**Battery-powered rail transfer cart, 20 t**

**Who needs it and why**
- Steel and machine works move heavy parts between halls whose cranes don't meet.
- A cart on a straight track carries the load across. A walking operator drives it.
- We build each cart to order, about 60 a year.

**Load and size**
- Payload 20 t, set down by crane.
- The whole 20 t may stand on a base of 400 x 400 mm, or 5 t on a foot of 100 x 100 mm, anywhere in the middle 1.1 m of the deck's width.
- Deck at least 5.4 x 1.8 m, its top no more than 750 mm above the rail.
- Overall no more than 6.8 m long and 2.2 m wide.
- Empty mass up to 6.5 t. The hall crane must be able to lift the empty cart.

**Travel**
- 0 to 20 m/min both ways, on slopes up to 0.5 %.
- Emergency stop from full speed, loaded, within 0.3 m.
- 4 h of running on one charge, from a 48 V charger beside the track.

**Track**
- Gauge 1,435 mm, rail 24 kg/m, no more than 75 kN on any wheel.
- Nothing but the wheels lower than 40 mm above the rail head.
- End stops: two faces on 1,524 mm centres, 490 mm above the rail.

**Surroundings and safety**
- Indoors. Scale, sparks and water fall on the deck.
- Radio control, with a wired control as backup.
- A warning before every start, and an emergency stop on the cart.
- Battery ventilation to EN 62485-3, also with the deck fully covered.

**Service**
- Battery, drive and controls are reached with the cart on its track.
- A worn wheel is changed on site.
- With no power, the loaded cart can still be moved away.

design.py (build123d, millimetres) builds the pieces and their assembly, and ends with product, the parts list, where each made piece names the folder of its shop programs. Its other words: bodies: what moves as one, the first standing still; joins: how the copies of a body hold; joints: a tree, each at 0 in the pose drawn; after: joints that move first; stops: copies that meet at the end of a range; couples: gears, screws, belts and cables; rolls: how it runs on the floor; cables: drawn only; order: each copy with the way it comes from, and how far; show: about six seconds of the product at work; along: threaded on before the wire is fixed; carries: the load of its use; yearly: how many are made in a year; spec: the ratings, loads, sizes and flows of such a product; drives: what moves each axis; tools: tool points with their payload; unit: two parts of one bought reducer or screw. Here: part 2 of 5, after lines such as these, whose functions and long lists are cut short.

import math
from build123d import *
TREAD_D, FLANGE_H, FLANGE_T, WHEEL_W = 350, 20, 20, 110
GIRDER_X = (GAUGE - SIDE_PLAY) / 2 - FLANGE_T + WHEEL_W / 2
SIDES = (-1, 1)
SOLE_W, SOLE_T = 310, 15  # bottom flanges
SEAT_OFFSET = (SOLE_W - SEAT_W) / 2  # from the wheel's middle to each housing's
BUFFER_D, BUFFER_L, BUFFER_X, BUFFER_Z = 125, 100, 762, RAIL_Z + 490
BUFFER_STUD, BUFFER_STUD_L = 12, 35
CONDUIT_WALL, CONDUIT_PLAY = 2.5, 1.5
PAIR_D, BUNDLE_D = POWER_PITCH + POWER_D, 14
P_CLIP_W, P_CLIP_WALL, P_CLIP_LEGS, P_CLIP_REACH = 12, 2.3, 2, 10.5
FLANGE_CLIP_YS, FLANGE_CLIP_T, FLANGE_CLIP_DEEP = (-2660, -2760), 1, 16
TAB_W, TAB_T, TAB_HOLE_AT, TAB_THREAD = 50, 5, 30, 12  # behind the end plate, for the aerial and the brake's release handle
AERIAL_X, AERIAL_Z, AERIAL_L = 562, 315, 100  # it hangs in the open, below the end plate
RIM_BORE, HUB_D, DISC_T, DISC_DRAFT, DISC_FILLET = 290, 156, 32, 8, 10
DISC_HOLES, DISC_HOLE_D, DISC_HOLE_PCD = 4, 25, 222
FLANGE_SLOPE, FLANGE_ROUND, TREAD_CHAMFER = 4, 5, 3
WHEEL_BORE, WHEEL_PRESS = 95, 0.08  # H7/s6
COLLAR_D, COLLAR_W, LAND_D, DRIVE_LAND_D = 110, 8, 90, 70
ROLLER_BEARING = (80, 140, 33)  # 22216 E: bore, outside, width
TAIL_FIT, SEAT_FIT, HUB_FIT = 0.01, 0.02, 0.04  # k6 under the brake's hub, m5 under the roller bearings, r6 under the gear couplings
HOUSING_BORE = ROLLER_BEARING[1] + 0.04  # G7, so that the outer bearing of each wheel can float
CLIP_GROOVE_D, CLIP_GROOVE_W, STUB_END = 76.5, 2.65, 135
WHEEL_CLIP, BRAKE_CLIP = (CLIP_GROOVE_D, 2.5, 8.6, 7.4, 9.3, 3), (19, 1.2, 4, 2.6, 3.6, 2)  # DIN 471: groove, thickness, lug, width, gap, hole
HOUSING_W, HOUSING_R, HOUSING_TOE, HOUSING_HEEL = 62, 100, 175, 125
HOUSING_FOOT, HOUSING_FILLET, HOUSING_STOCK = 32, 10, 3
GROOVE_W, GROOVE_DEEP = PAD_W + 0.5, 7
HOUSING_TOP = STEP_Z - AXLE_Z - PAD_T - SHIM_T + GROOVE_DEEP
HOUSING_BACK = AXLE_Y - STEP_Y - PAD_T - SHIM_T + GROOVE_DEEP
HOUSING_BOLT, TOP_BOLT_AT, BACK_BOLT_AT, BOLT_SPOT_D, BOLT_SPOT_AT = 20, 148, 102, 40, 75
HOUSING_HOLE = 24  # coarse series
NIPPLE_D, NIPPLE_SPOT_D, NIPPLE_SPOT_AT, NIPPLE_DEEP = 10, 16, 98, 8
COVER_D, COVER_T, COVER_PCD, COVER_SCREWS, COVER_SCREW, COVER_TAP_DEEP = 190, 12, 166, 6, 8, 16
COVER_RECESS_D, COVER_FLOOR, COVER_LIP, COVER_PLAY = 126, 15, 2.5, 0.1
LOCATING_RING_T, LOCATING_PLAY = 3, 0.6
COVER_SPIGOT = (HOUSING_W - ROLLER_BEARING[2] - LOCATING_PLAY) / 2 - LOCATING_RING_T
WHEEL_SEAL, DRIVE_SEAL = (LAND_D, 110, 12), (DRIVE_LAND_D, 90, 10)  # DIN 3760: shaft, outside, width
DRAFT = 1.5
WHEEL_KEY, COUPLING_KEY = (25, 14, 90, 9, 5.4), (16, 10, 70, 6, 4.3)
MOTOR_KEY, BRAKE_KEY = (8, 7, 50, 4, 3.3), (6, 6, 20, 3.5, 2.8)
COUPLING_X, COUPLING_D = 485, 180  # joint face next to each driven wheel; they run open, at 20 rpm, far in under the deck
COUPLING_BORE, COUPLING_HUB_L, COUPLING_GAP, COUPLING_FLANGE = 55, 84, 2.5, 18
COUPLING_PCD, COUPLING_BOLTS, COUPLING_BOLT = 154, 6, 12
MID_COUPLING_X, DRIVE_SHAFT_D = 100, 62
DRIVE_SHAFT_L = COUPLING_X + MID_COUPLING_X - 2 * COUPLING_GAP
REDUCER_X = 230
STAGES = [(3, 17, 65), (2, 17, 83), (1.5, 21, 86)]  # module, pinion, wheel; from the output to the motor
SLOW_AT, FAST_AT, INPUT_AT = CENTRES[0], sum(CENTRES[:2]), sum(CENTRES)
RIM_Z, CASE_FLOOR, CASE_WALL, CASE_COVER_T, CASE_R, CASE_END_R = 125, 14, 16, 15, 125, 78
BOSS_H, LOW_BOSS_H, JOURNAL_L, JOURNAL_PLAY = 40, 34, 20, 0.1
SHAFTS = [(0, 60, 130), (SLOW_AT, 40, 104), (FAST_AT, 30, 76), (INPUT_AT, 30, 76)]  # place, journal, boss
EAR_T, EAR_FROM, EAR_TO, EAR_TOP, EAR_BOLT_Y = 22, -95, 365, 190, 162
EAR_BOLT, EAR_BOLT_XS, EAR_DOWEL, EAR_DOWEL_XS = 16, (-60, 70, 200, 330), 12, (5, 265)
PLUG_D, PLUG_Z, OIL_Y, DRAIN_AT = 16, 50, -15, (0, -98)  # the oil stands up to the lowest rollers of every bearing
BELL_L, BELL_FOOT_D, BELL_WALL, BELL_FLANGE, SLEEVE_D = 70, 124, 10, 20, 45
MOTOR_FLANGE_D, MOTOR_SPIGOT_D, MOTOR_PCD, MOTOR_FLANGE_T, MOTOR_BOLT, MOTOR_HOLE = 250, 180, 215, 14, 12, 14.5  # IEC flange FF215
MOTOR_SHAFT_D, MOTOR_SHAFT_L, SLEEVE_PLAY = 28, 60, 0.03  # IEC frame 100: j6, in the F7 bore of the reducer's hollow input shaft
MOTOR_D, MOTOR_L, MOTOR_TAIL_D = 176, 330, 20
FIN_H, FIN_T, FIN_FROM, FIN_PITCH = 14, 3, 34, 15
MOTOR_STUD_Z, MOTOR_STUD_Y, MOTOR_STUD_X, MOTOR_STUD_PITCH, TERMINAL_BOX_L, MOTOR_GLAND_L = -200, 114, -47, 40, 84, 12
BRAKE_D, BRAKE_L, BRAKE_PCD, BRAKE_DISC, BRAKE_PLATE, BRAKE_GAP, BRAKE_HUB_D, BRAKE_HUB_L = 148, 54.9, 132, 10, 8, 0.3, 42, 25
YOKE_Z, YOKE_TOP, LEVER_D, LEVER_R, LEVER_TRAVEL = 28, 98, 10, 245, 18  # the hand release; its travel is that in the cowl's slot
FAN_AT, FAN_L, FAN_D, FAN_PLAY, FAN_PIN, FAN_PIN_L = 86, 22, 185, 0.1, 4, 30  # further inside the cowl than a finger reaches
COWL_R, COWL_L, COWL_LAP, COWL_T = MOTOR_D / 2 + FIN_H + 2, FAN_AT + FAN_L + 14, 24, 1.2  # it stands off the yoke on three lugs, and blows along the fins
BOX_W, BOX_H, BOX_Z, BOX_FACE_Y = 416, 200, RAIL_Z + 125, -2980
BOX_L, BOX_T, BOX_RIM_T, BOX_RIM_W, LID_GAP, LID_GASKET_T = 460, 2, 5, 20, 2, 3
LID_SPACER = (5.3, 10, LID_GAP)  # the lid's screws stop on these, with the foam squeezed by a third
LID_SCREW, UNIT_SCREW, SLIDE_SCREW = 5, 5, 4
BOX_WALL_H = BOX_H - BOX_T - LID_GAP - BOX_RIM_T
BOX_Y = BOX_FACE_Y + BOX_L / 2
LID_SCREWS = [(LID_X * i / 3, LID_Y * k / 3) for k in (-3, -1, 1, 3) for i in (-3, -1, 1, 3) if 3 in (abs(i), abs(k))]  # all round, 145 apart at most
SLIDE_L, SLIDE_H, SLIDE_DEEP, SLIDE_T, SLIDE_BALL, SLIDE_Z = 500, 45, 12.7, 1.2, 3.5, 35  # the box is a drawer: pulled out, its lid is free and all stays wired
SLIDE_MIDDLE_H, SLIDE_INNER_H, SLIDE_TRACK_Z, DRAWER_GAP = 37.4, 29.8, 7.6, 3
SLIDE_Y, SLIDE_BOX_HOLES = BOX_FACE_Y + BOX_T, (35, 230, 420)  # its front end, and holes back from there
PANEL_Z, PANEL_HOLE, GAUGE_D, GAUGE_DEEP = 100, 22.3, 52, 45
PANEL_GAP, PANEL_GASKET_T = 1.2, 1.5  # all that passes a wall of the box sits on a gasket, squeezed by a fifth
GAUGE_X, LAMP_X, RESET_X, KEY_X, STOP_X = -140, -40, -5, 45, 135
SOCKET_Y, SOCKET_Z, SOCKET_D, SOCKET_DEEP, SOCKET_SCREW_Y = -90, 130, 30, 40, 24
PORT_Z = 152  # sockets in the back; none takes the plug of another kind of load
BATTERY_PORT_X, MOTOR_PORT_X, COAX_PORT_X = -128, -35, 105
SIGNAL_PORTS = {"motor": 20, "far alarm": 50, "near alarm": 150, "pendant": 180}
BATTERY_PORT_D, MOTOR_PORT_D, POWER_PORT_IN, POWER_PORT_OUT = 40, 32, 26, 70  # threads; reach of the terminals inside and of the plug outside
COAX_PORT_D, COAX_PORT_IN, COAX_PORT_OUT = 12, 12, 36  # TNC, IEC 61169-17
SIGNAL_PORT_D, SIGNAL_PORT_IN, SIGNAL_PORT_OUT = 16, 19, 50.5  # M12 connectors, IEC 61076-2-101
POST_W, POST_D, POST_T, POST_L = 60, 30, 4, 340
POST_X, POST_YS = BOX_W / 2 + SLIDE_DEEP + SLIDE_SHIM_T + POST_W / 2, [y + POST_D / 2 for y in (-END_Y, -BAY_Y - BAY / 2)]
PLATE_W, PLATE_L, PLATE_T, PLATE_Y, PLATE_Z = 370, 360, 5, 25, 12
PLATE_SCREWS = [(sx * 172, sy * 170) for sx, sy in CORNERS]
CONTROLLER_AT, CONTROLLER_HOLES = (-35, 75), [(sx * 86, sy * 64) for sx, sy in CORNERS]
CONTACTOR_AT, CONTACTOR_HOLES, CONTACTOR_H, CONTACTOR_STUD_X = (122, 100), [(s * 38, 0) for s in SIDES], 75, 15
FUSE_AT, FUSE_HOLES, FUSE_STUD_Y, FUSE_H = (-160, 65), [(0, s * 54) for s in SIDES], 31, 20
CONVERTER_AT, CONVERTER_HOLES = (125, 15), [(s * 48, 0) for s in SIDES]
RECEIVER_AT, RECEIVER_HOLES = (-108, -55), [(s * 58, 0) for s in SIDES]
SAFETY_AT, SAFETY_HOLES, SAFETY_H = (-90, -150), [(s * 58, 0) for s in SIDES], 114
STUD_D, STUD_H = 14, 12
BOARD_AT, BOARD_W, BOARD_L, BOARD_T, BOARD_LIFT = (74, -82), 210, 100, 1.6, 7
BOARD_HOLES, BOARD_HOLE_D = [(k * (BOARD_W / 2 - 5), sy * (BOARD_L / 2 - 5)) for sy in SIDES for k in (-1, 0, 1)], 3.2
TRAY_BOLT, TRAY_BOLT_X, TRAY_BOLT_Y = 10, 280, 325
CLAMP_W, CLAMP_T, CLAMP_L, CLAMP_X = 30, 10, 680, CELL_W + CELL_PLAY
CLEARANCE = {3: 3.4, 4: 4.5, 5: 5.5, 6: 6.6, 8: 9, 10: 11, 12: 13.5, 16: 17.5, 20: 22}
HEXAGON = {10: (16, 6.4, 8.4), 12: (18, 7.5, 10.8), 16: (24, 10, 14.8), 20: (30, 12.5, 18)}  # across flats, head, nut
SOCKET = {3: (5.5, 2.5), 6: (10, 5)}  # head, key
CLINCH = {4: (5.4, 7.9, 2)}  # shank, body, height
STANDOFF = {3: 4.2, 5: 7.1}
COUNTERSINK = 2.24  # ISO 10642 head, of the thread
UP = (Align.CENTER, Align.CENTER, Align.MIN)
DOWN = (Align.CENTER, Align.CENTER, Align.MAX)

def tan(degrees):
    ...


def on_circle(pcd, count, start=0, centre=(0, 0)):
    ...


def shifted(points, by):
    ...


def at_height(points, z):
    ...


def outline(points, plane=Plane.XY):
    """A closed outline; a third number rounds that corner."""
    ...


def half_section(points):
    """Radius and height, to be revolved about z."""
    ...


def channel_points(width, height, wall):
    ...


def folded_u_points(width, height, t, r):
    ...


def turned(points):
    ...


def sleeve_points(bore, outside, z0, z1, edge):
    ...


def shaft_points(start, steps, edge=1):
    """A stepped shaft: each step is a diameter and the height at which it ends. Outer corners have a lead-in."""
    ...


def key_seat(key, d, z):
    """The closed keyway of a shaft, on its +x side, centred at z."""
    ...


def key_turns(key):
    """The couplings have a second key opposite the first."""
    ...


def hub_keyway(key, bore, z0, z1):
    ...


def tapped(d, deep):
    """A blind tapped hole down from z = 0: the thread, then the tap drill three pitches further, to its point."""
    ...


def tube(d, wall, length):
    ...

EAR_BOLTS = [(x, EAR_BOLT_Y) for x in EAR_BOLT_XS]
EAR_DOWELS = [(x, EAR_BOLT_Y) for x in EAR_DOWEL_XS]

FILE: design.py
def make_cell_clamp():
    with BuildPart() as clamp:
        with BuildSketch(Plane.XZ):
            Rectangle(CLAMP_W, CLAMP_T, align=(Align.CENTER, Align.MIN))
        extrude(amount=CLAMP_L / 2, both=True)
        with Locations(*[(0, s * TRAY_BOLT_Y, CLAMP_T) for s in SIDES]):
            Hole(CLEARANCE[TRAY_BOLT] / 2)
    return clamp.part


# ======== Wheel units. z runs along the shaft, outward from the middle of the wheel.
def recess_points(side, face):
    """The dish between hub and rim, from the hub outward."""
    web, lean = side * DISC_T / 2, (WHEEL_W - DISC_T) / 2 * tan(DISC_DRAFT)
    over = (face - WHEEL_W / 2) * tan(DISC_DRAFT)
    return [(HUB_D / 2 - over, side * face), (HUB_D / 2 + lean, web, DISC_FILLET), (RIM_BORE / 2 - lean, web, DISC_FILLET), (RIM_BORE / 2 + over, side * face)]


WHEEL_LEAD_IN = 2
TREAD_POINTS = [(TREAD_D / 2 - TREAD_CHAMFER, WHEEL_W / 2), (TREAD_D / 2, WHEEL_W / 2 - TREAD_CHAMFER), (TREAD_D / 2, FLANGE_T - WHEEL_W / 2, FLANGE_ROUND),
                (TREAD_D / 2 + FLANGE_H, FLANGE_T - FLANGE_SLOPE - WHEEL_W / 2, FLANGE_ROUND), (TREAD_D / 2 + FLANGE_H, -WHEEL_W / 2, FLANGE_ROUND)]


def make_wheel():
    r, w, c = WHEEL_BORE / 2, WHEEL_W / 2, WHEEL_LEAD_IN
    with BuildPart() as wheel:
        revolve(half_section([(r, w - c), (r + c, w), *recess_points(1, w), *TREAD_POINTS, *reversed(recess_points(-1, w)), (r + c, -w), (r, c - w)]), Axis.Z)
        with Locations(*at_height(on_circle(DISC_HOLE_PCD, DISC_HOLES, 45), w)):
            Hole(DISC_HOLE_D / 2)
        add(hub_keyway(WHEEL_KEY, WHEEL_BORE, -w, w), mode=Mode.SUBTRACT)
    return wheel.part


BEARING_IN, BEARING_OUT = SEAT_OFFSET - ROLLER_BEARING[2] / 2, SEAT_OFFSET + ROLLER_BEARING[2] / 2
JOURNAL_D, COUPLING_SEAT_D = ROLLER_BEARING[0] + SEAT_FIT, COUPLING_BORE + HUB_FIT
STUB_STEPS = [(JOURNAL_D, -BEARING_IN), (LAND_D, -WHEEL_W / 2 - COLLAR_W), (COLLAR_D, -WHEEL_W / 2), (WHEEL_BORE + WHEEL_PRESS, WHEEL_W / 2),
              (LAND_D, BEARING_IN), (JOURNAL_D, STUB_END)]
DRIVEN_END = COUPLING_X + COUPLING_GAP - GIRDER_X
IDLE_SHAFT = (-STUB_END, STUB_STEPS)
DRIVEN_SHAFT = (DRIVEN_END, [(COUPLING_SEAT_D, DRIVEN_END + COUPLING_HUB_L), (DRIVE_LAND_D, -STUB_END), *STUB_STEPS])
IDLE_KEYS = [(WHEEL_KEY, WHEEL_BORE, 0)]
DRIVEN_KEYS = [*IDLE_KEYS, (COUPLING_KEY, COUPLING_BORE, DRIVEN_END + COUPLING_HUB_L / 2)]
CLIP_GROOVES = [(CLIP_GROOVE_D, BEARING_OUT, BEARING_OUT + CLIP_GROOVE_W), (CLIP_GROOVE_D, -BEARING_OUT - CLIP_GROOVE_W, -BEARING_OUT)]


def shaft(steps, keys, grooves=()):
    with BuildPart() as part:
        revolve(half_section(shaft_points(*steps)), Axis.Z)
        for d, z0, z1 in grooves:
            revolve(half_section([(d / 2, z0), (d, z0), (d, z1), (d / 2, z1)]), Axis.Z, mode=Mode.SUBTRACT)
        for key in keys:
            for turn in key_turns(key[0]):
                add(Rot(0, 0, turn) * key_seat(*key), mode=Mode.SUBTRACT)
    return part.part


def make_idle_shaft():
    return shaft(IDLE_SHAFT, IDLE_KEYS, CLIP_GROOVES)


def make_driven_shaft():
    return shaft(DRIVEN_SHAFT, DRIVEN_KEYS, CLIP_GROOVES)


def housing_casting():
    """As it leaves the sand, parted at its middle: x points to the cart's end, y up."""
    top, back = HOUSING_TOP + HOUSING_STOCK, HOUSING_BACK + HOUSING_STOCK
    sole, heel = HOUSING_TOP - HOUSING_FOOT, HOUSING_FOOT - HOUSING_BACK
    with BuildPart(mode=Mode.PRIVATE) as casting:
        with BuildSketch() as plan:
            Circle(HOUSING_R)
            add(outline([(-back, top), (-back, -HOUSING_HEEL, 4), (heel, -HOUSING_HEEL, 4), (heel, 0), (HOUSING_R - 15, 0), (HOUSING_R - 15, sole),
                         (HOUSING_TOE, sole, 4), (HOUSING_TOE, top, 4)]))
            for inside in ((heel, -HOUSING_R + 25), (HOUSING_R - 15, sole)):
                fillet(plan.vertices().sort_by_distance((*inside, 0))[0], HOUSING_FILLET)
        extrude(amount=HOUSING_W / 2 + HOUSING_STOCK, taper=DRAFT)
        mirror(about=Plane.XY)
    return casting.part


COVER_HOLES = on_circle(COVER_PCD, COVER_SCREWS, 30)


def make_bearing_housing():
    w, r = HOUSING_W / 2, HOUSING_BORE / 2
    with BuildPart() as housing:
        add(housing_casting())
        with Locations((-HOUSING_BACK, HOUSING_TOP, 0)):
            Box(400, 400, HOUSING_W, align=(Align.MIN, Align.MAX, Align.CENTER), mode=Mode.INTERSECT)  # the machined faces
        revolve(half_section([(0, -w), (r + 1, -w), (r, 1 - w), (r, w - 1), (r + 1, w), (0, w)]), Axis.Z, mode=Mode.SUBTRACT)
        with Locations((0, HOUSING_TOP, 0)):
            Box(400, 2 * GROOVE_DEEP, GROOVE_W, mode=Mode.SUBTRACT)
        with Locations((-HOUSING_BACK, 0, 0)):
            Box(2 * GROOVE_DEEP, 400, GROOVE_W, mode=Mode.SUBTRACT)
        with Locations(Location((TOP_BOLT_AT, BOLT_SPOT_AT, 0), (90, 0, 0))):
            Cylinder(BOLT_SPOT_D / 2, 10, align=UP, mode=Mode.SUBTRACT)
            Cylinder(HOUSING_HOLE / 2, HOUSING_FOOT, align=DOWN, mode=Mode.SUBTRACT)
        with Locations(Location((-HOUSING_BACK, -BACK_BOLT_AT, 0), (0, 90, 0))):
            Cylinder(HOUSING_BOLT / 2, HOUSING_FOOT + 8, align=UP, mode=Mode.SUBTRACT)
        with Locations(Location((0, -NIPPLE_SPOT_AT, 0), (90, 0, 0))):
            Cylinder(NIPPLE_SPOT_D / 2, 10, align=UP, mode=Mode.SUBTRACT)
            Cylinder(NIPPLE_D / 2, NIPPLE_DEEP, align=DOWN, mode=Mode.SUBTRACT)
            Cylinder(NIPPLE_D / 2 - 0.5, HOUSING_R - r + 5, align=DOWN, mode=Mode.SUBTRACT)  # feeds the groove in the outer ring
        for turn in (0, 180):
            with Locations(Rot(turn, 0, 0)), Locations(*at_height(COVER_HOLES, w)):
                add(tapped(COVER_SCREW, COVER_TAP_DEEP), mode=Mode.SUBTRACT)
    return housing.part


COVER_OUTSIDE = [(COVER_D / 2 - 1, -COVER_T), (COVER_D / 2, 1 - COVER_T), (COVER_D / 2, 0), ((ROLLER_BEARING[1] - COVER_PLAY) / 2, 0),
                 ((ROLLER_BEARING[1] - COVER_PLAY) / 2, COVER_SPIGOT - 1), ((ROLLER_BEARING[1] - COVER_PLAY) / 2 - 1, COVER_SPIGOT)]


def cover_inside(seal):
    """From the spigot's face inward: the recess, then the seat of the seal and its shoulder."""
    floor, lip = COVER_FLOOR - COVER_T, COVER_LIP - COVER_T
    recess = [(COVER_RECESS_D / 2, COVER_SPIGOT), (COVER_RECESS_D / 2, floor, 3)]
    if not seal:
        return recess + [(0, floor), (0, -COVER_T)]
    seat, hole = seal[1] / 2, seal[0] / 2 + 1
    return recess + [(seat + 0.5, floor), (seat, floor - 1.5), (seat, lip), (hole, lip), (hole, -COVER_T)]


def bearing_cover(seal=None):
    """z = 0 bears on the housing, and the spigot points to +z."""
    with BuildPart() as cover:
        revolve(half_section(COVER_OUTSIDE + cover_inside(seal)), Axis.Z)
        with Locations(Rot(180, 0, 0)), Locations(*at_height(COVER_HOLES, COVER_T)):
            CounterSinkHole(CLEARANCE[COVER_SCREW] / 2, COUNTERSINK * COVER_SCREW / 2, counter_sink_angle=90)
    return cover.part


def make_blind_cover():
    return bearing_cover()


def make_seal_cover():
    return bearing_cover(WHEEL_SEAL)


def make_drive_cover():
    return bearing_cover(DRIVE_SEAL)


def make_locating_ring():
    return tube(ROLLER_BEARING[1] - 0.5, (ROLLER_BEARING[1] - 0.5 - COVER_RECESS_D) / 2, LOCATING_RING_T)


DRIVE_SHAFT = (0, [(COUPLING_SEAT_D, COUPLING_HUB_L), (DRIVE_SHAFT_D, DRIVE_SHAFT_L - COUPLING_HUB_L), (COUPLING_SEAT_D, DRIVE_SHAFT_L)])
DRIVE_SHAFT_KEYS = [(COUPLING_KEY, COUPLING_BORE, z) for z in (COUPLING_HUB_L / 2, DRIVE_SHAFT_L - COUPLING_HUB_L / 2)]


def make_drive_shaft():
    return shaft(DRIVE_SHAFT, DRIVE_SHAFT_KEYS)


# ======== Bought: the reducer
PINIONS, GEAR_WHEELS = [[m * teeth[k] - 1 for m, *teeth in STAGES] for k in (0, 1)]
OUTPUT_D, SLOW_D, FAST_D, INPUT_D = [journal for _, journal, _ in SHAFTS]
OUTPUT_FROM, OUTPUT_TO = MID_COUPLING_X + COUPLING_GAP - REDUCER_X, COUPLING_X - COUPLING_GAP - REDUCER_X
OUTPUT_KEYS = [(COUPLING_KEY, COUPLING_BORE, z) for z in (OUTPUT_FROM + COUPLING_HUB_L / 2, OUTPUT_TO - COUPLING_HUB_L / 2)]
MOTOR_Z = -BOSS_H - BELL_L
CASE_LEAN = math.degrees(math.asin((CASE_R - CASE_END_R) / INPUT_AT))


def make_output_shaft():
    return shaft((OUTPUT_FROM, [(COUPLING_SEAT_D, OUTPUT_FROM + COUPLING_HUB_L), (OUTPUT_D, 0.5), (OUTPUT_D + 12, 10), (GEAR_WHEELS[0], 70), (OUTPUT_D + 12, RIM_Z - 0.5),
                                (OUTPUT_D, OUTPUT_TO - COUPLING_HUB_L), (COUPLING_SEAT_D, OUTPUT_TO)]), OUTPUT_KEYS)


def make_slow_pinion_shaft():
    return shaft((0.5 - JOURNAL_L, [(SLOW_D, 7), (PINIONS[0], 75), (GEAR_WHEELS[1], 115), (SLOW_D, RIM_Z + JOURNAL_L - 0.5)]), [])


def make_fast_pinion_shaft():
    return shaft((0.5 - JOURNAL_L, [(FAST_D, 40), (GEAR_WHEELS[2], 70), (PINIONS[1], 118), (FAST_D, RIM_Z + JOURNAL_L - 0.5)]), [])


def make_input_pinion_shaft():
    """The motor's shaft and key slide into its hollow end."""
    mouth, floor = MOTOR_Z + 5, MOTOR_Z + MOTOR_SHAFT_L + 3
    with BuildPart() as part:
        add(shaft((mouth, [(SLEEVE_D, -BOSS_H - 0.5), (INPUT_D, 0.5), (INPUT_D + 8, 38), (PINIONS[2], 72), (INPUT_D, RIM_Z + JOURNAL_L - 0.5)]), []))
        bore = (MOTOR_SHAFT_D + SLEEVE_PLAY) / 2
        revolve(half_section([(0, mouth), (bore + 1, mouth), (bore, mouth + 1), (bore, floor), (0, floor)]), Axis.Z, mode=Mode.SUBTRACT)
        add(hub_keyway(MOTOR_KEY, MOTOR_SHAFT_D, mouth, floor), mode=Mode.SUBTRACT)
    return part.part


def case_point(x, radius, degrees):
    return x + radius * math.cos(math.radians(degrees)), radius * math.sin(math.radians(degrees))


def case_outline(inset, z):
    """Round the output and the input shaft, and straight between them."""
    big, small, a = CASE_R - inset, CASE_END_R - inset, 90 - CASE_LEAN
    with BuildSketch(Plane.XY.offset(z)) as plan:
        with BuildLine():
            ThreePointArc(case_point(0, big, a), (-big, 0), case_point(0, big, -a))
            Line(case_point(0, big, -a), case_point(INPUT_AT, small, -a))
            ThreePointArc(case_point(INPUT_AT, small, -a), (INPUT_AT + small, 0), case_point(INPUT_AT, small, a))
            Line(case_point(INPUT_AT, small, a), case_point(0, big, a))
        make_face()
    return plan.sketch


def along_wall(share, side):
    """A point on the middle of the straight wall, from the output end (0) to the input end (1)."""
    return case_point(share * INPUT_AT, CASE_R + share * (CASE_END_R - CASE_R) - CASE_WALL / 2, side * (90 - CASE_LEAN))


CASE_SCREWS = ([case_point(0, CASE_R - CASE_WALL / 2, a) for a in (130, 180, 230)] + [along_wall(share, s) for s in SIDES for share in (0, 1 / 3, 2 / 3, 1)]
               + [case_point(INPUT_AT, CASE_END_R - CASE_WALL / 2, 0)])
FILLER = Location((0, CASE_R + 6, PLUG_Z), (-90, 0, 0))  # on top, under the hatch
SIGHT_GLASS = Location((-CASE_R - 4, OIL_Y, PLUG_Z), (0, -90, 0))  # it faces the cart's end
DRAIN = Location((*DRAIN_AT, -CASE_FLOOR), (180, 0, 0))


def make_reducer_case():
    with BuildPart() as case:
        extrude(case_outline(0, RIM_Z), amount=-RIM_Z - CASE_FLOOR)
        fillet(case.edges().group_by(Axis.Z)[0], 6)
        extrude(outline([(EAR_FROM, 40), (EAR_TO, 40), (EAR_TO, EAR_TOP, 25), (EAR_FROM, EAR_TOP, 25)], Plane.XY.offset(RIM_Z)), amount=EAR_T, dir=(0, 0, -1))
        for x in (-30, 135, 235):
            extrude(outline([(60, 10), (EAR_TOP - 15, RIM_Z - EAR_T), (60, RIM_Z - EAR_T)], Plane.YZ.offset(x)), amount=5, both=True)  # ribs under the mounting flange
        for x, _, d in SHAFTS:
            with Locations((x, 0, 0)):
                Cylinder((BELL_FOOT_D if x == INPUT_AT else d) / 2, BOSS_H if x in (0, INPUT_AT) else LOW_BOSS_H, align=DOWN)
        with Locations(FILLER, SIGHT_GLASS):
            Cylinder(15, 15, align=DOWN)
        extrude(case_outline(CASE_WALL, 0), amount=RIM_Z, mode=Mode.SUBTRACT)
        for x, d, _ in SHAFTS:
            with Locations((x, 0, 0)):
                Cylinder((d + JOURNAL_PLAY) / 2, BOSS_H if x in (0, INPUT_AT) else JOURNAL_L, align=DOWN, mode=Mode.SUBTRACT)
        with Locations(FILLER, SIGHT_GLASS, DRAIN):
            Hole(PLUG_D / 2, CASE_WALL + 10)
        for points, d in ((EAR_BOLTS, EAR_BOLT), (EAR_DOWELS, EAR_DOWEL)):
            with Locations(*at_height(points, RIM_Z)):
                Hole(d / 2, EAR_T)
    return case.part


def make_reducer_cover():
    with BuildPart() as cover:
        extrude(case_outline(0, 0), amount=CASE_COVER_T)
        for x, journal, d in SHAFTS:
            with Locations((x, 0, 0)):
                Cylinder(d / 2, LOW_BOSS_H if x else BOSS_H, align=UP)
                Cylinder((journal + JOURNAL_PLAY) / 2, JOURNAL_L if x else BOSS_H, align=UP, mode=Mode.SUBTRACT)
        with BuildSketch(Plane.XY.offset(CASE_COVER_T)):
            with Locations(*CASE_SCREWS):
                RegularPolygon(6.5, 6, major_radius=False)  # the heads of its screws
        extrude(amount=5.3)
    return cover.part


MOTOR_BOLTS = on_circle(MOTOR_PCD, 4, 45)


def make_motor_bell():
    """The reducer's adapter for an IEC 100 motor: z = 0 bears on the case, and the motor stands at +z."""
    foot, rim, seat, neck = BELL_FOOT_D / 2, MOTOR_FLANGE_D / 2, (MOTOR_SPIGOT_D + 0.05) / 2, BELL_L - BELL_FLANGE
    with BuildPart() as bell:
        revolve(half_section([(SLEEVE_D / 2 + 1, 0), (foot, 0), (seat, neck), (rim, neck), (rim, BELL_L - 1), (rim - 1, BELL_L), (seat + 1, BELL_L), (seat, BELL_L - 1),
                              (seat, BELL_L - 6), (seat - BELL_WALL, BELL_L - 6), (foot - BELL_WALL, 15), (SLEEVE_D / 2 + 1, 15)]), Axis.Z)
        with Locations(*at_height(MOTOR_BOLTS, BELL_L)):
            Hole(MOTOR_BOLT / 2, BELL_FLANGE)
    return bell.part


def oil_plug(top):
    with BuildPart() as plug:
        revolve(half_section([(0, -12), (PLUG_D / 2, -12), (PLUG_D / 2, 0), (5, 0), (5, 7), *top]), Axis.Z)
        with BuildSketch():
            RegularPolygon(10.5, 6, major_radius=False)
        extrude(amount=7)
    return plug.part


def make_breather_plug():
    return oil_plug([(5, 11), (10, 11), (10, 17), (8, 19), (0, 19)])


def make_sight_glass():
    return oil_plug([(8, 7), (6, 9.5), (0, 10.5)])


def make_oil_plug():
    return oil_plug([(0, 7)])


# ======== Control box. Its origin is under the middle of its floor.
BOX_INSIDE_L = BOX_L - 2 * BOX_T
PLATE_STANDOFFS = shifted(PLATE_SCREWS, (0, PLATE_Y))
SOCKET_SCREWS = [(SOCKET_Y + s * SOCKET_SCREW_Y, SOCKET_Z) for s in SIDES]
SLIDE_NUTS = [(SLIDE_Y + back - BOX_Y, SLIDE_Z) for back in SLIDE_BOX_HOLES]
SIDE_HOLES = ([(-1, (SOCKET_Y, SOCKET_Z), SOCKET_D + 0.5)] + [(-1, p, CLINCH[4][0]) for p in SOCKET_SCREWS]
              + [(sx, p, CLINCH[SLIDE_SCREW][0]) for sx in SIDES for p in SLIDE_NUTS])
FRONT_HOLES = [(GAUGE_X, GAUGE_D + 0.5)] + [(x, PANEL_HOLE) for x in (LAMP_X, RESET_X, KEY_X, STOP_X)]  # 22 mm controls to IEC 60947-5-1
BACK_HOLES = [(x, d + 0.3) for x, d in [(BATTERY_PORT_X, BATTERY_PORT_D), (MOTOR_PORT_X, MOTOR_PORT_D), (COAX_PORT_X, COAX_PORT_D)] + [(x, SIGNAL_PORT_D) for x in SIGNAL_PORTS.values()]]


def make_box_body():
    with BuildPart() as body:
        extrude(outline(folded_u_points(BOX_W, BOX_WALL_H, BOX_T, BOX_T), Plane.XZ), amount=BOX_INSIDE_L / 2, both=True)
        with Locations(*at_height(PLATE_STANDOFFS, BOX_T)):
            Hole(STANDOFF[UNIT_SCREW] / 2)
        for sx, point, d in SIDE_HOLES:
            with Locations(Plane.YZ.offset(sx * (BOX_W - BOX_T) / 2)), Locations(point):
                Cylinder(d / 2, BOX_T, mode=Mode.SUBTRACT)
    return body.part


def box_panel(holes, height):
    w, top = BOX_W / 2, BOX_WALL_H + BOX_RIM_T
    with BuildPart() as panel:
        extrude(outline([(-w, 0, 2 * BOX_T), (w, 0, 2 * BOX_T), (w, top), (-w, top)]), amount=BOX_T)
        for x, d in holes:
            with Locations((x, height, BOX_T)):
                Hole(d / 2)
    return panel.part


def make_box_front():
    return box_panel(FRONT_HOLES, PANEL_Z)


def make_box_back():
    return box_panel(BACK_HOLES, PORT_Z)


def box_top(length, thickness, hole, open_middle):
    with BuildPart() as top:
        with BuildSketch():
            Rectangle(BOX_W, length)
            if open_middle:
                RectangleRounded(BOX_W - 2 * BOX_RIM_W, BOX_INSIDE_L - 2 * BOX_RIM_W, 4, mode=Mode.SUBTRACT)
            with Locations(*LID_SCREWS):
                Circle(hole / 2, mode=Mode.SUBTRACT)
        extrude(amount=thickness)
    return top.part


def make_box_rim():
    return box_top(BOX_INSIDE_L, BOX_RIM_T, LID_SCREW, True)


def make_lid_gasket():
    return box_top(BOX_INSIDE_L, LID_GASKET_T, LID_SPACER[1] + 0.4, True)


def make_box_lid():
    return box_top(BOX_L, BOX_T, CLEARANCE[LID_SCREW], False)


UNIT_SCREWS = (shifted(CONTROLLER_HOLES, CONTROLLER_AT) + shifted(CONTACTOR_HOLES, CONTACTOR_AT) + shifted(FUSE_HOLES, FUSE_AT)
               + shifted(CONVERTER_HOLES, CONVERTER_AT) + shifted(RECEIVER_HOLES, RECEIVER_AT) + shifted(SAFETY_HOLES, SAFETY_AT))
BOARD_POSTS = shifted(BOARD_HOLES, BOARD_AT)


def make_gear_plate():
    with BuildPart() as plate:
        with BuildSketch():
            RectangleRounded(PLATE_W, PLATE_L, 6)
        extrude(amount=PLATE_T)
        for points, d in ((PLATE_SCREWS, CLEARANCE[UNIT_SCREW]), (UNIT_SCREWS, UNIT_SCREW), (BOARD_POSTS, STANDOFF[3])):
            with Locations(*at_height(points, PLATE_T)):
                Hole(d / 2)
    return plate.part


def make_relay_board():
    with BuildPart() as board:
        with BuildSketch():
            Rectangle(BOARD_W, BOARD_L)
            with Locations(*BOARD_HOLES):
                Circle(BOARD_HOLE_D / 2, mode=Mode.SUBTRACT)
        extrude(amount=BOARD_T)
    return board.part


# ======== Bought: fasteners, keys, bearings and seals
def make_hex_bolt(d, length):
    flats, head, _ = HEXAGON[d]
    with BuildPart() as bolt:
        with BuildSketch():
            RegularPolygon(flats / 2, 6, major_radius=False)
        extrude(amount=head)
        Cylinder(d / 2, length, align=DOWN)
    return bolt.part


def make_nylon_insert_nut(d):
    flats, _, high = HEXAGON[d]
    with BuildPart() as nut:
        with BuildSketch():
            RegularPolygon(flats / 2, 6, major_radius=False)
        extrude(amount=high)
        with Locations((0, 0, high)):
            Cone(0.47 * flats, 0.4 * flats, 0.3 * d, align=UP)
        Hole(d / 2)
    return nut.part


def make_ring(sizes):
    bore, outside, thick = sizes
    return tube(outside, (outside - bore) / 2, thick)


def socket_screw(head_points, d, length, key, top, deep):
    with BuildPart() as screw:
        revolve(half_section([(0, -length), (d / 2, -length), *head_points, (0, top)]), Axis.Z)
        with BuildSketch(Plane.XY.offset(top)):
            RegularPolygon(key / 2, 6, major_radius=False)
        extrude(amount=-deep, mode=Mode.SUBTRACT)
    return screw.part


def make_cap_screw(d, length):
    head, key = SOCKET[d]
    return socket_screw([(d / 2, 0), (head / 2, 0), (head / 2, d)], d, length, key, d, d / 2)


def make_countersunk_screw(d, length):
    return socket_screw([(d / 2, -0.62 * d), (COUNTERSINK * d / 2, 0)], d, length, {8: 5, 12: 8}[d], 0, 0.4 * d)


def make_button_screw(d, length):
    return socket_screw([(d / 2, 0), (0.95 * d, 0), (0.86 * d, 0.22 * d), (0.4 * d, 0.55 * d)], d, length, {4: 2.5, 5: 3}[d], 0.55 * d, 0.3 * d)


def make_clinch_nut(d):
    shank, body, high = CLINCH[d]
    return turned([(d / 2, -0.9), (shank / 2, -0.9), (shank / 2, 0), (body / 2, 0), (body / 2, high), (d / 2, high)])


def make_standoff(d, length):
    return tube(STANDOFF[d], (STANDOFF[d] - d) / 2, length)


def make_dowel(d, length):
    return turned(shaft_points(0, [(d, length)], d / 10))


def make_key(key):
    width, high, length = key[:3]
    with BuildPart() as part:
        with BuildSketch():
            SlotOverall(length, width)
        extrude(amount=high)
    return part.part


def make_circlip(groove, thick, lug, wide, gap, hole):
    r = groove / 2
    with BuildPart() as clip:
        with BuildSketch():
            with Locations((0, 0.2 * wide)):
                Circle(r + 0.8 * wide)
            with Locations((0, -r)):
                Rectangle(gap + 4 * hole, 2 * lug)
            Circle(r + lug, mode=Mode.INTERSECT)
            Circle(r, mode=Mode.SUBTRACT)
            Rectangle(gap, 2 * r, align=(Align.CENTER, Align.MAX), mode=Mode.SUBTRACT)
            with Locations(*[(s * (gap / 2 + hole), -math.sqrt((r + lug - hole) ** 2 - (gap / 2 + hole) ** 2)) for s in SIDES]):
                Circle(hole / 2, mode=Mode.SUBTRACT)
        extrude(amount=thick)
    return clip.part


RACE_R = 63  # the sphere in which the rollers of a 22216 run


def make_roller_bearing_outer():
    _, outside, width = ROLLER_BEARING
    with BuildPart() as ring:
        revolve(half_section(sleeve_points(outside - 30, outside, -width / 2, width / 2, 1)), Axis.Z)
        Sphere(RACE_R, mode=Mode.SUBTRACT)
    return ring.part


def make_roller_bearing_inner():
    """The inner ring with its two rows of barrel rollers."""
    bore, _, width = ROLLER_BEARING
    with BuildPart() as ring:
        with Locations(*[(0, 0, s * 8) for s in SIDES]):
            Cylinder(RACE_R, 13)
        Sphere(RACE_R - 0.1, mode=Mode.INTERSECT)
        Cylinder(bore / 2 + 5, width, mode=Mode.SUBTRACT)
        revolve(half_section(sleeve_points(bore, bore + 18, -width / 2, width / 2, 1)), Axis.Z)
    return ring.part


def make_shaft_seal(seal):
    """The air side lies on z = 0."""
    r, h, w = seal[0] / 2, (seal[1] - seal[0]) / 2, seal[2]
    case = [(0.93, 0), (1, 0.1), (1, 0.9), (0.93, 1), (0.76, 1), (0.72, 0.28)]
    lip = [(0.3, 0.28), (0.25, 0.42), (0.4, 0.62), (0.36, 0.88), (0.23, 0.95), (0, 0.72), (0.2, 0.28), (0.22, 0)]
    return turned([(r + a * h, b * w) for a, b in case] + [(r + a * w, b * w) for a, b in lip])


def make_grease_nipple():
    """Angled, so that the gun goes on from the cart's end."""
    with BuildPart() as nipple:
        with BuildSketch():
            RegularPolygon(5.5, 6, major_radius=False, rotation=30)
        extrude(amount=14)
        Cylinder(NIPPLE_D / 2, 5.5, align=DOWN)
        with Locations(Location((0, 0, 9), (0, 90, 0))):
            add(turned([(0, 0), (3, 0), (3, 5.5), (2.5, 7), (2.5, 8.3), (3.25, 9.3), (3.25, 10.4), (1.6, 13), (0, 13)]))
        with Locations((0, 0, 9)):
            Cylinder(1.25, 15, align=DOWN, mode=Mode.SUBTRACT)
    return nipple.part


def make_conduit_bush(d):
    """It is pushed into the tube's end, and its rounded lip keeps the cables off the cut edge."""
    bore = d / 2 - CONDUIT_WALL
    return turned([(bore - 1.5, -12), (bore - 0.5, -12), (bore, -11), (bore, 0), (d / 2, 0), (d / 2, 3, 1), (bore - 1.5, 3, 2)])


def make_post_plug():
    with BuildPart() as plug:
        with BuildSketch():
            RectangleRounded(POST_W, POST_D, 1.5 * POST_T)
        extrude(amount=4)
        with BuildSketch():
            RectangleRounded(POST_W - 2 * POST_T, POST_D - 2 * POST_T, 0.5 * POST_T)
            Rectangle(POST_W - 2 * POST_T - 4, POST_D - 2 * POST_T - 4, mode=Mode.SUBTRACT)
        extrude(amount=-12)
    return plug.part


def make_buffer():
    """Cellular polyurethane, waisted, with rings on its face, on a stud."""
    r = BUFFER_D / 2
    with BuildPart() as buffer:
        revolve(half_section([(0, -BUFFER_STUD_L), (BUFFER_STUD / 2, -BUFFER_STUD_L), (BUFFER_STUD / 2, 0), (r - 4, 0), (r - 4, 44, 8), (r - 11, 54, 5), (r, 65, 8),
                              (r, BUFFER_L, 8), (0, BUFFER_L)]), Axis.Z)
        for ring in (14, 28, 42):
            revolve(half_section([(ring - 2, BUFFER_L), (ring, BUFFER_L - 2), (ring + 2, BUFFER_L)]), Axis.Z, mode=Mode.SUBTRACT)
    return buffer.part


# ======== Bought: couplings, motor and brake
COUPLING_HOLES = on_circle(COUPLING_PCD, COUPLING_BOLTS)


def make_coupling_half(flexible):
    """A crowned hub in its toothed sleeve, or a plain flanged hub; the joint face lies on z = 0."""
    r, g, end = COUPLING_BORE / 2, COUPLING_GAP, COUPLING_GAP + COUPLING_HUB_L
    sleeve = [(61, COUPLING_FLANGE), (61, 62, 4), (44, 62)] if flexible else [(44, COUPLING_FLANGE, 6)]
    with BuildPart() as half:
        revolve(half_section([(r, g), (48, g), (48, 0), (COUPLING_D / 2, 0, 1), (COUPLING_D / 2, COUPLING_FLANGE, 1), *sleeve, (44, end, 2), (r + 1, end), (r, end - 1)]), Axis.Z)
        with Locations(*at_height(COUPLING_HOLES, COUPLING_FLANGE)):
            Hole(COUPLING_BOLT / 2 + 0.25)
        for turn in key_turns(COUPLING_KEY):
            add(Rot(0, 0, turn) * hub_keyway(COUPLING_KEY, COUPLING_BORE, 0, end), mode=Mode.SUBTRACT)
    return half.part


BRAKE_SCREWS = on_circle(BRAKE_PCD, 3, 90)
COWL_SCREW_Z = -MOTOR_L + COWL_LAP / 2
MOTOR_KEYS = [(MOTOR_KEY, MOTOR_SHAFT_D, MOTOR_SHAFT_L / 2), (BRAKE_KEY, MOTOR_TAIL_D, -MOTOR_L - BRAKE_HUB_L / 2)]
MOTOR_STUDS = [(MOTOR_STUD_X, MOTOR_STUD_Y, MOTOR_STUD_Z + s * MOTOR_STUD_PITCH / 2) for s in SIDES]


COWL_LUGS = (30, 150, 270)
FINS = [a for a in range(0, 360, FIN_PITCH) if a % 90 != 45 and abs(a - 90) > FIN_PITCH]  # none behind the flange's bolts or under the terminal box

def make_motor_stator():
    """The flange lies on z = 0 and the shaft points to +z: finned yoke, end shields, four poles, brush caps and terminal box."""
    r, end = MOTOR_D / 2, -MOTOR_L
    with BuildPart() as stator:
        revolve(half_section([(15.1, 4), (MOTOR_SPIGOT_D / 2 - 1, 4), (MOTOR_SPIGOT_D / 2, 3), (MOTOR_SPIGOT_D / 2, 0), (MOTOR_FLANGE_D / 2, 0), (MOTOR_FLANGE_D / 2, -MOTOR_FLANGE_T),
                              (r, -MOTOR_FLANGE_T), (r, end), (12.6, end), (12.6, end + 24), (r - 10, end + 24), (r - 10, -22), (15.1, -22)]), Axis.Z)
        with BuildSketch(Plane.XY.offset(end)):
            with Locations(*[Rot(0, 0, a) * Pos(r + FIN_H / 2 - 1, 0) for a in FINS]):
                Rectangle(FIN_H + 2, FIN_T)
        extrude(amount=MOTOR_L - FIN_FROM)
        with BuildSketch(Plane.XY.offset(end)):
            with Locations(*[Rot(0, 0, a) * Pos(COWL_R - 5, 0) for a in COWL_LUGS]):
                Rectangle(2 * FIN_H, 12)
            Circle(COWL_R, mode=Mode.INTERSECT)
        extrude(amount=COWL_LAP)
        with BuildSketch(Plane.XY.offset(-60)):
            with PolarLocations(r - 22, 4, 45):
                Rectangle(40, 56)
            Circle(r - 5, mode=Mode.INTERSECT)
            Circle(54, mode=Mode.SUBTRACT)
        extrude(amount=-150)
        with Locations((0, 0, -270)), PolarLocations(r - 28, 4, 45):
            Box(40, 16, 28)  # brush holders
        with Locations((0, 0, -270)), PolarLocations(r - 4, 4, 45), Locations(Rot(0, 90, 0)):
            Cylinder(13, 9, align=UP)  # their caps
        with Locations((0, r - 8, MOTOR_STUD_Z)):
            Box(70, 52, TERMINAL_BOX_L, align=(Align.CENTER, Align.MIN, Align.CENTER))
        with Locations((0, MOTOR_STUD_Y, MOTOR_STUD_Z)):
            Cylinder(7, TERMINAL_BOX_L + 2 * MOTOR_GLAND_L)  # glands for the signal cable and the brake's lead
        with Locations(*[Location(p, (0, 90, 0)) for p in MOTOR_STUDS]):
            Cylinder(10, 14, align=UP)
        with Locations(*MOTOR_BOLTS):
            Hole(MOTOR_HOLE / 2, MOTOR_FLANGE_T)
        with Locations(*at_height(BRAKE_SCREWS, end)):
            Cylinder(3, 16, align=UP, mode=Mode.SUBTRACT)
        with Locations((0, 0, COWL_SCREW_Z)), PolarLocations(COWL_R, 3, COWL_LUGS[0]), Locations(Rot(0, 90, 0)):
            Cylinder(2.5, 10, align=DOWN, mode=Mode.SUBTRACT)
    return stator.part


FAN_PIN_PLACE = Location((0, 0, -MOTOR_L - FAN_AT - FAN_L / 2), (0, 90, 0))


def make_motor_armature():
    steps = [(MOTOR_TAIL_D + TAIL_FIT, -MOTOR_L), (25, -MOTOR_L + 24), (34, -290), (78, -245), (92, -210), (106, -60), (92, -35), (38, -22), (30, 0),
             (MOTOR_SHAFT_D, MOTOR_SHAFT_L)]
    groove = (BRAKE_CLIP[0], -MOTOR_L - BRAKE_HUB_L - BRAKE_CLIP[1] - 0.1, -MOTOR_L - BRAKE_HUB_L)
    with BuildPart() as armature:
        add(shaft((-MOTOR_L - FAN_AT - FAN_L, steps), MOTOR_KEYS, [groove]))
        with Locations(FAN_PIN_PLACE):
            Cylinder(FAN_PIN / 2, FAN_PIN_L, mode=Mode.SUBTRACT)
    return armature.part


def make_spring_pin():
    with BuildPart() as pin:
        revolve(half_section(sleeve_points(0.6 * FAN_PIN, FAN_PIN, -FAN_PIN_L / 2, FAN_PIN_L / 2, 0.3)), Axis.Z)
        Box(0.5, FAN_PIN, FAN_PIN_L, align=(Align.CENTER, Align.MIN, Align.CENTER), mode=Mode.SUBTRACT)
    return pin.part


def make_brake_body():
    low = BRAKE_DISC + BRAKE_PLATE + BRAKE_GAP
    with BuildPart() as body:
        revolve(half_section(sleeve_points(BRAKE_HUB_D + 1, BRAKE_D, low, BRAKE_L, 1)), Axis.Z)
        with Locations(*BRAKE_SCREWS):
            Cylinder(5.5, low + 1, align=UP)
            Cylinder(3.2, BRAKE_L, align=UP, mode=Mode.SUBTRACT)
    return body.part


def make_brake_yoke():
    """The hand release: it rocks on two pins in the coil body, and its tie rods draw the pressure plate off the disc."""
    r = BRAKE_D / 2
    with BuildPart() as yoke:
        with BuildSketch(Plane.XY.offset(YOKE_Z)):
            Circle(r + 10)
            with Locations((0, YOKE_TOP)):
                Rectangle(22, 22, align=(Align.CENTER, Align.MAX))
            Circle(r + 5, mode=Mode.SUBTRACT)
            with Locations(*[(s * (r + 2), 0) for s in SIDES]):
                Rectangle(8, 8)
            Circle(r, mode=Mode.SUBTRACT)
            with Locations((0, -10)):
                Rectangle(2 * YOKE_TOP, YOKE_TOP, align=(Align.CENTER, Align.MAX), mode=Mode.SUBTRACT)
        extrude(amount=8, both=True)
        with Locations(LEVER_SEAT):
            Hole(4, 14)
    return yoke.part


LEVER_SEAT = Location((0, YOKE_TOP, YOKE_Z), (-90, 0, 0))


def make_brake_lever():
    eye = LEVER_R - YOKE_TOP
    with BuildPart() as lever:
        add(turned(shaft_points(-12, [(8, 0), (LEVER_D, eye + 10)])))
        with Locations(Location((0, 0, eye), (90, 0, 0))):
            Hole(1.5)
    return lever.part


def make_release_handle():
    """It stays where it is pulled to, until its button is pressed. z = 0 bears on the tab."""
    with BuildPart() as handle:
        revolve(half_section([(0, -25), (4.5, -25), (4.5, -15), (TAB_THREAD / 2, -15), (TAB_THREAD / 2, 0), (10, 0), (10, 5), (6, 5), (6, 55), (0, 55)]), Axis.Z)
        with Locations(Location((0, 0, 62), (0, 90, 0))):
            add(turned([(0, -40), (9, -40, 5), (9, 40, 5), (0, 40)]))
    return handle.part


def make_sheath_stop():
    with BuildPart() as stop:
        revolve(half_section([(1.5, -20), (TAB_THREAD / 2, -20), (TAB_THREAD / 2, 0), (5, 0), (5, 18), (1.5, 18)]), Axis.Z)
        with BuildSketch():
            RegularPolygon(8.5, 6, major_radius=False)
            Circle(1.5, mode=Mode.SUBTRACT)
        extrude(amount=6)
    return stop.part


def make_brake_plate():
    with BuildPart() as plate:
        with BuildSketch(Plane.XY.offset(BRAKE_DISC)):
            Circle(BRAKE_D / 2 - 0.5)
            Circle(BRAKE_HUB_D / 2 + 0.5, mode=Mode.SUBTRACT)
            with Locations(*BRAKE_SCREWS):
                Circle(5.7, mode=Mode.SUBTRACT)
        extrude(amount=BRAKE_PLATE)
    return plate.part


def make_brake_disc():
    with BuildPart() as disc:  # as one with its keyed hub, on whose splines it slides
        Cylinder(BRAKE_PCD / 2 - 6.5, BRAKE_DISC, align=UP)
        Cylinder(BRAKE_HUB_D / 2, BRAKE_HUB_L, align=UP)
        Hole(MOTOR_TAIL_D / 2)
        add(hub_keyway(BRAKE_KEY, MOTOR_TAIL_D, 0, BRAKE_HUB_L), mode=Mode.SUBTRACT)
    return disc.part


def make_motor_fan():
    with BuildPart() as fan:
        Cylinder(FAN_D / 2, 3, align=UP)
        Cylinder(17, FAN_L, align=UP)
        with PolarLocations(FAN_D / 4 + 10, 9):
            Box(FAN_D / 2 - 24, 2.5, FAN_L, align=UP)
        Hole((MOTOR_TAIL_D + FAN_PLAY) / 2)
        with Locations(Location((0, 0, FAN_L / 2), (0, 90, 0))):
            Cylinder(FAN_PIN / 2, FAN_PIN_L + 8, mode=Mode.SUBTRACT)
    return fan.part


BRAKE_LEAD_Z = 46


def make_fan_cowl():
    r = COWL_R
    with BuildPart() as cowl:
        revolve(half_section([(r, -COWL_LAP), (r + COWL_T, -COWL_LAP), (r + COWL_T, COWL_L, 10), (0, COWL_L), (0, COWL_L - COWL_T), (r, COWL_L - COWL_T, 10 - COWL_T)]), Axis.Z)
        with BuildSketch(Plane.XY.offset(COWL_L)):
            with PolarLocations(56, 20):
                SlotOverall(60, 6)
        extrude(amount=-COWL_T, mode=Mode.SUBTRACT)
        with Locations((0, -r, YOKE_Z + LEVER_TRAVEL / 2)):
            Box(LEVER_D + 1, 8, LEVER_D + LEVER_TRAVEL + 4, mode=Mode.SUBTRACT)  # for the release lever
        with Locations((0, 0, -COWL_LAP / 2)), PolarLocations(r, 3, -COWL_LUGS[0]), Locations(Rot(0, 90, 0)):
            Cylinder(CLEARANCE[5] / 2, 8, mode=Mode.SUBTRACT)
        with Locations(Location((-r, 0, BRAKE_LEAD_Z), (0, 90, 0))):
            Cylinder(5, 8, mode=Mode.SUBTRACT)
    return cowl.part


# ======== Bought: the drawer's slides
SLIDE_POST_HOLES = [y - SLIDE_Y for y in POST_YS]
OUTER_TRACK, INNER_TRACK = [(a + SLIDE_MIDDLE_H - 2 * SLIDE_T) / 4 for a in (SLIDE_H, SLIDE_INNER_H)]


def slide_rail(height, web, lip, back, holes, hole):
    with BuildPart(mode=Mode.PRIVATE) as rail:
        extrude(outline([(y, web + math.copysign(z, lip - web)) for y, z in channel_points(height, abs(lip - web), SLIDE_T)], Plane.YZ), amount=back, dir=(-1, 0, 0))
        with Locations(*[(-x, 0, web) for x in holes]):
            Cylinder(hole / 2, 4 * SLIDE_T, mode=Mode.SUBTRACT)
    return rail.part


SLIDE_STOP_Y, SLIDE_STOP_W, SLIDE_CATCH_L = 8, 5, 20


def slide_stop(back, z0, z1, length=SLIDE_T):
    """A lug beside the screw heads, so far back from the front."""
    return Solid.make_box(length, SLIDE_STOP_W, z1 - z0, Plane(origin=(-back - length, SLIDE_STOP_Y - SLIDE_STOP_W / 2, z0)))


def ball_tracks(y, x):
    return Locations(*[Location((x, s * y, SLIDE_TRACK_Z), (0, 90, 0)) for s in SIDES])


def make_slide_outer_rail():
    with BuildPart() as rail:
        add(slide_rail(SLIDE_H, 0, SLIDE_DEEP - 1.8, SLIDE_L, SLIDE_POST_HOLES, CLEARANCE[SLIDE_SCREW]))
        with ball_tracks(OUTER_TRACK, -SLIDE_L / 2):
            Cylinder(SLIDE_BALL / 2 + 0.05, SLIDE_L, mode=Mode.SUBTRACT)
        with Locations((SLIDE_T / 2 - SLIDE_L, 0, 0)):
            Box(SLIDE_T, SLIDE_H / 3, SLIDE_DEEP - 3, align=UP)  # the stop at the back
        add(slide_stop(0, 0, 3.6))
    return rail.part


def make_slide_middle_rail():
    with BuildPart() as rail:
        add(slide_rail(SLIDE_MIDDLE_H, 3.8, SLIDE_DEEP - 1.4, SLIDE_L - SLIDE_T, SLIDE_POST_HOLES, 10))
        for track, x in ((OUTER_TRACK, -0.74), (INNER_TRACK, -0.26)):
            with ball_tracks(track, x * SLIDE_L):
                Cylinder(SLIDE_BALL / 2, 0.44 * SLIDE_L)
        with Locations((1.5 * SLIDE_T - SLIDE_L, 0, 3.8)):
            Box(SLIDE_T, SLIDE_INNER_H, 7, align=UP)  # the stop at the back
        add(slide_stop(SLIDE_L / 2 + SLIDE_T, 1.4, 3.8 + SLIDE_T))
    return rail.part


def make_slide_inner_rail():
    with BuildPart() as rail:
        add(slide_rail(SLIDE_INNER_H, SLIDE_DEEP, 5.4, SLIDE_L - 2 * SLIDE_T, SLIDE_BOX_HOLES, CLEARANCE[SLIDE_SCREW]))
        with ball_tracks(INNER_TRACK, -SLIDE_L / 2):
            Cylinder(SLIDE_BALL / 2 + 0.05, SLIDE_L, mode=Mode.SUBTRACT)
        add(slide_stop(SLIDE_L / 2 + SLIDE_CATCH_L, 6, SLIDE_DEEP))
    return rail.part


def make_slide_catch():
    """It stops the drawer, and is rocked aside to put it in or take it off."""
    with BuildPart() as catch:
        add(slide_stop(0, 3.8 + SLIDE_T, 9, SLIDE_CATCH_L))
    return catch.part


# ======== Bought: electrics. On a panel, z = 0 is its outer face; on the gear plate, its top.
NUT_FLATS = {12: 17, 16: 19, 22: 27, 32: 41, 40: 50, GAUGE_D: 60}


def make_power_socket(d):
    """Two poles; the rib on its nose lets the plug in one way only."""
    r = d / 2
    with BuildPart() as socket:
        revolve(half_section([(0, -POWER_PORT_IN), (r - 2, -POWER_PORT_IN), (r - 2, -12), (r, -12), (r, 14), (r - 3, 14), (r - 3, 24, 1), (0, 24)]), Axis.Z)
        with BuildSketch(Plane.XY.offset(PANEL_GAP)):
            RegularPolygon(NUT_FLATS[d] / 2, 6, major_radius=False)
        extrude(amount=5 - PANEL_GAP)
        with Locations((0, r - 3, 14)):
            Box(4, 4, 9, align=UP)
    return socket.part


def make_power_plug(d):
    r = d / 2
    with BuildPart() as plug:  # with its coupling ring, which is screwed onto the socket
        revolve(half_section([(r, 5), (r + 4, 5), (r + 4, 34), (r, 38), (r - 1, POWER_PORT_OUT, 2), (0, POWER_PORT_OUT), (0, 25), (r - 2.9, 25), (r - 2.9, 15), (r, 15)]), Axis.Z)
        with Locations((0, r - 3, 15)):
            Box(4.2, 4.2, 10, align=UP, mode=Mode.SUBTRACT)
    return plug.part


def make_coax_socket():
    r = COAX_PORT_D / 2
    return turned([(0, -COAX_PORT_IN), (r, -COAX_PORT_IN), (r, PANEL_GAP), (9, PANEL_GAP), (9, 4), (5.5, 4), (5.5, 16), (0, 16)])


def make_coax_plug():
    return turned([(5.5, 8), (7.5, 8), (7.5, 22), (4, 24), (3.5, COAX_PORT_OUT), (0, COAX_PORT_OUT), (0, 16.5), (5.5, 16.5)])


def make_signal_socket():
    r = SIGNAL_PORT_D / 2
    return turned([(0, -SIGNAL_PORT_IN), (4, -SIGNAL_PORT_IN), (4, -15), (r, -15), (r, PANEL_GAP), (10, PANEL_GAP), (10, 4), (6, 4), (6, -5), (0, -5)])


def make_signal_plug():
    return turned([(0, -4.5), (6, -4.5), (6, 4), (10, 4), (10, 9.5), (9.5, 9.5), (9.5, SIGNAL_PORT_OUT - 10), (8.7, SIGNAL_PORT_OUT - 10), (8.7, SIGNAL_PORT_OUT, 2), (0, SIGNAL_PORT_OUT)])


def clip_ring(d, wall):
    """The eye round a cable that runs along y."""
    with BuildSketch(Plane.XZ) as eye:
        Circle(d / 2 + wall)
        Circle(d / 2 + 0.1, mode=Mode.SUBTRACT)
    return extrude(eye.sketch, amount=P_CLIP_W / 2, both=True, mode=Mode.PRIVATE)


def clip_eye(d):
    return d / 2 + P_CLIP_WALL + 0.2


def make_p_clip(d):
    screw = d / 2 + P_CLIP_REACH
    with BuildPart() as clip:
        Box(screw + P_CLIP_W / 2, P_CLIP_W, P_CLIP_LEGS, align=(Align.MIN, Align.CENTER, Align.MIN))
        with Locations((screw, 0, P_CLIP_LEGS)):
            Hole(CLEARANCE[UNIT_SCREW] / 2)
        with Locations((0, 0, clip_eye(d))):
            add(clip_ring(d, P_CLIP_WALL))
    return clip.part


FLANGE_CLIP_EYE = (FLANGE_CLIP_DEEP / 2, 0, -FLANGE_CLIP_T - BUNDLE_D / 2 - 0.3)


def make_flange_clip():
    """It is knocked onto the flange, whose lower edge is the y axis; three leads run in the eye under it."""
    t, deep = FLANGE_CLIP_T, FLANGE_CLIP_DEEP
    with BuildPart() as clip:
        extrude(half_section([(deep, 0), (0, 0), (0, SOLE_T), (deep, SOLE_T), (deep, SOLE_T + t), (-t, SOLE_T + t, t), (-t, -t, t), (deep, -t)]), amount=P_CLIP_W / 2, both=True)
        with Locations(FLANGE_CLIP_EYE):
            add(clip_ring(BUNDLE_D, t))
    return clip.part


def make_lock_nut(d):
    with BuildPart() as nut:
        with BuildSketch():
            RegularPolygon(NUT_FLATS[d] / 2, 6, major_radius=False)
            Circle(d / 2, mode=Mode.SUBTRACT)
        extrude(amount=-5)
    return nut.part


def make_battery_gauge():
    r = GAUGE_D / 2
    return turned([(0, -GAUGE_DEEP), (r, -GAUGE_DEEP), (r, PANEL_GAP), (r + 4, PANEL_GAP), (r + 4, 5, 2), (r - 8, 6), (r - 9, 3), (0, 3)])


def make_gauge_window():
    return turned([(0, 3), (GAUGE_D / 2 - 9, 3), (GAUGE_D / 2 - 9, 4.5), (0, 4.5)])


CONTROL_DEEP = 42


def make_signal_lamp():
    return turned([(0, -CONTROL_DEEP), (10, -CONTROL_DEEP), (10, -27), (11, -27), (11, PANEL_GAP), (14.5, PANEL_GAP), (14.5, 12, 5), (0, 12)])


def make_reset_button():
    return turned([(0, -CONTROL_DEEP), (10, -CONTROL_DEEP), (10, -18), (11, -18), (11, PANEL_GAP), (15, PANEL_GAP), (15, 9, 1.5), (11, 9), (11, 16, 1.5), (0, 16)])


def make_key_switch():
    with BuildPart() as switch:
        revolve(half_section([(0, -CONTROL_DEEP), (10, -CONTROL_DEEP), (10, -18), (11, -18), (11, PANEL_GAP), (15, PANEL_GAP), (15, 9, 1.5), (9.5, 9), (9.5, 14), (0, 14)]), Axis.Z)
        with BuildSketch(Plane.XZ):
            with Locations((0, 18)):
                Rectangle(8, 10)
            with Locations((0, 30)):
                RectangleRounded(22, 20, 6)
        extrude(amount=1.5, both=True)
    return switch.part


STOP_FACE, STOP_DEEP, STOP_STUD_X = BOX_T + PANEL_GAP, 80, 15


def make_disconnect_body():
    with BuildPart() as body:
        with Locations((0, 0, -STOP_FACE)):
            Box(56, 56, STOP_DEEP - STOP_FACE, align=DOWN)
        revolve(half_section([(4, -STOP_FACE), (11, -STOP_FACE), (11, 14), (4, 14)]), Axis.Z)
        with Locations(*[(s * STOP_STUD_X, 0, -STOP_DEEP) for s in SIDES]):
            Cylinder(STUD_D / 2, STUD_H, align=DOWN)
    return body.part


def make_disconnect_knob():
    return turned([(0, -STOP_FACE), (4, -STOP_FACE), (4, 20), (12, 20), (13, 30), (25, 32, 2), (25, 43, 6), (0, 47)])


SOCKET_FLANGE_T = 3


def socket_flange(thick):
    with BuildPart() as flange:
        with BuildSketch():
            SlotOverall(2 * SOCKET_SCREW_Y + 14, 14)
            Circle(SOCKET_D / 2 + 3)
            Circle(SOCKET_D / 2, mode=Mode.SUBTRACT)
        extrude(amount=thick)
        with Locations(*[(s * SOCKET_SCREW_Y, 0, thick) for s in SIDES]):
            Hole(CLEARANCE[4] / 2)
    return flange.part


def make_charging_socket():
    """Recessed, with a flat cap, so that it passes the hanger's post."""
    with BuildPart() as socket:
        revolve(half_section([(0, -SOCKET_DEEP), (SOCKET_D / 2, -SOCKET_DEEP), (SOCKET_D / 2, 7, 2), (0, 7)]), Axis.Z)
        with Locations((0, 0, PANEL_GAP)):
            add(socket_flange(SOCKET_FLANGE_T))
    return socket.part


def make_panel_gasket(bore, outside):
    return make_ring((bore, outside, PANEL_GASKET_T))


def make_aerial():
    return turned([(0, -12), (TAB_THREAD / 2, -12), (TAB_THREAD / 2, 0), (9, 0), (9, 12), (5, 20), (4, AERIAL_L, 2), (0, AERIAL_L)])


PENDANT, HANDSET, PENDANT_GLAND_L = (64, 220, 50), (52, 180, 36), 16  # width, length, depth
MAGNET_D, MAGNET_T, MAGNET_AT = 43, 6, 100
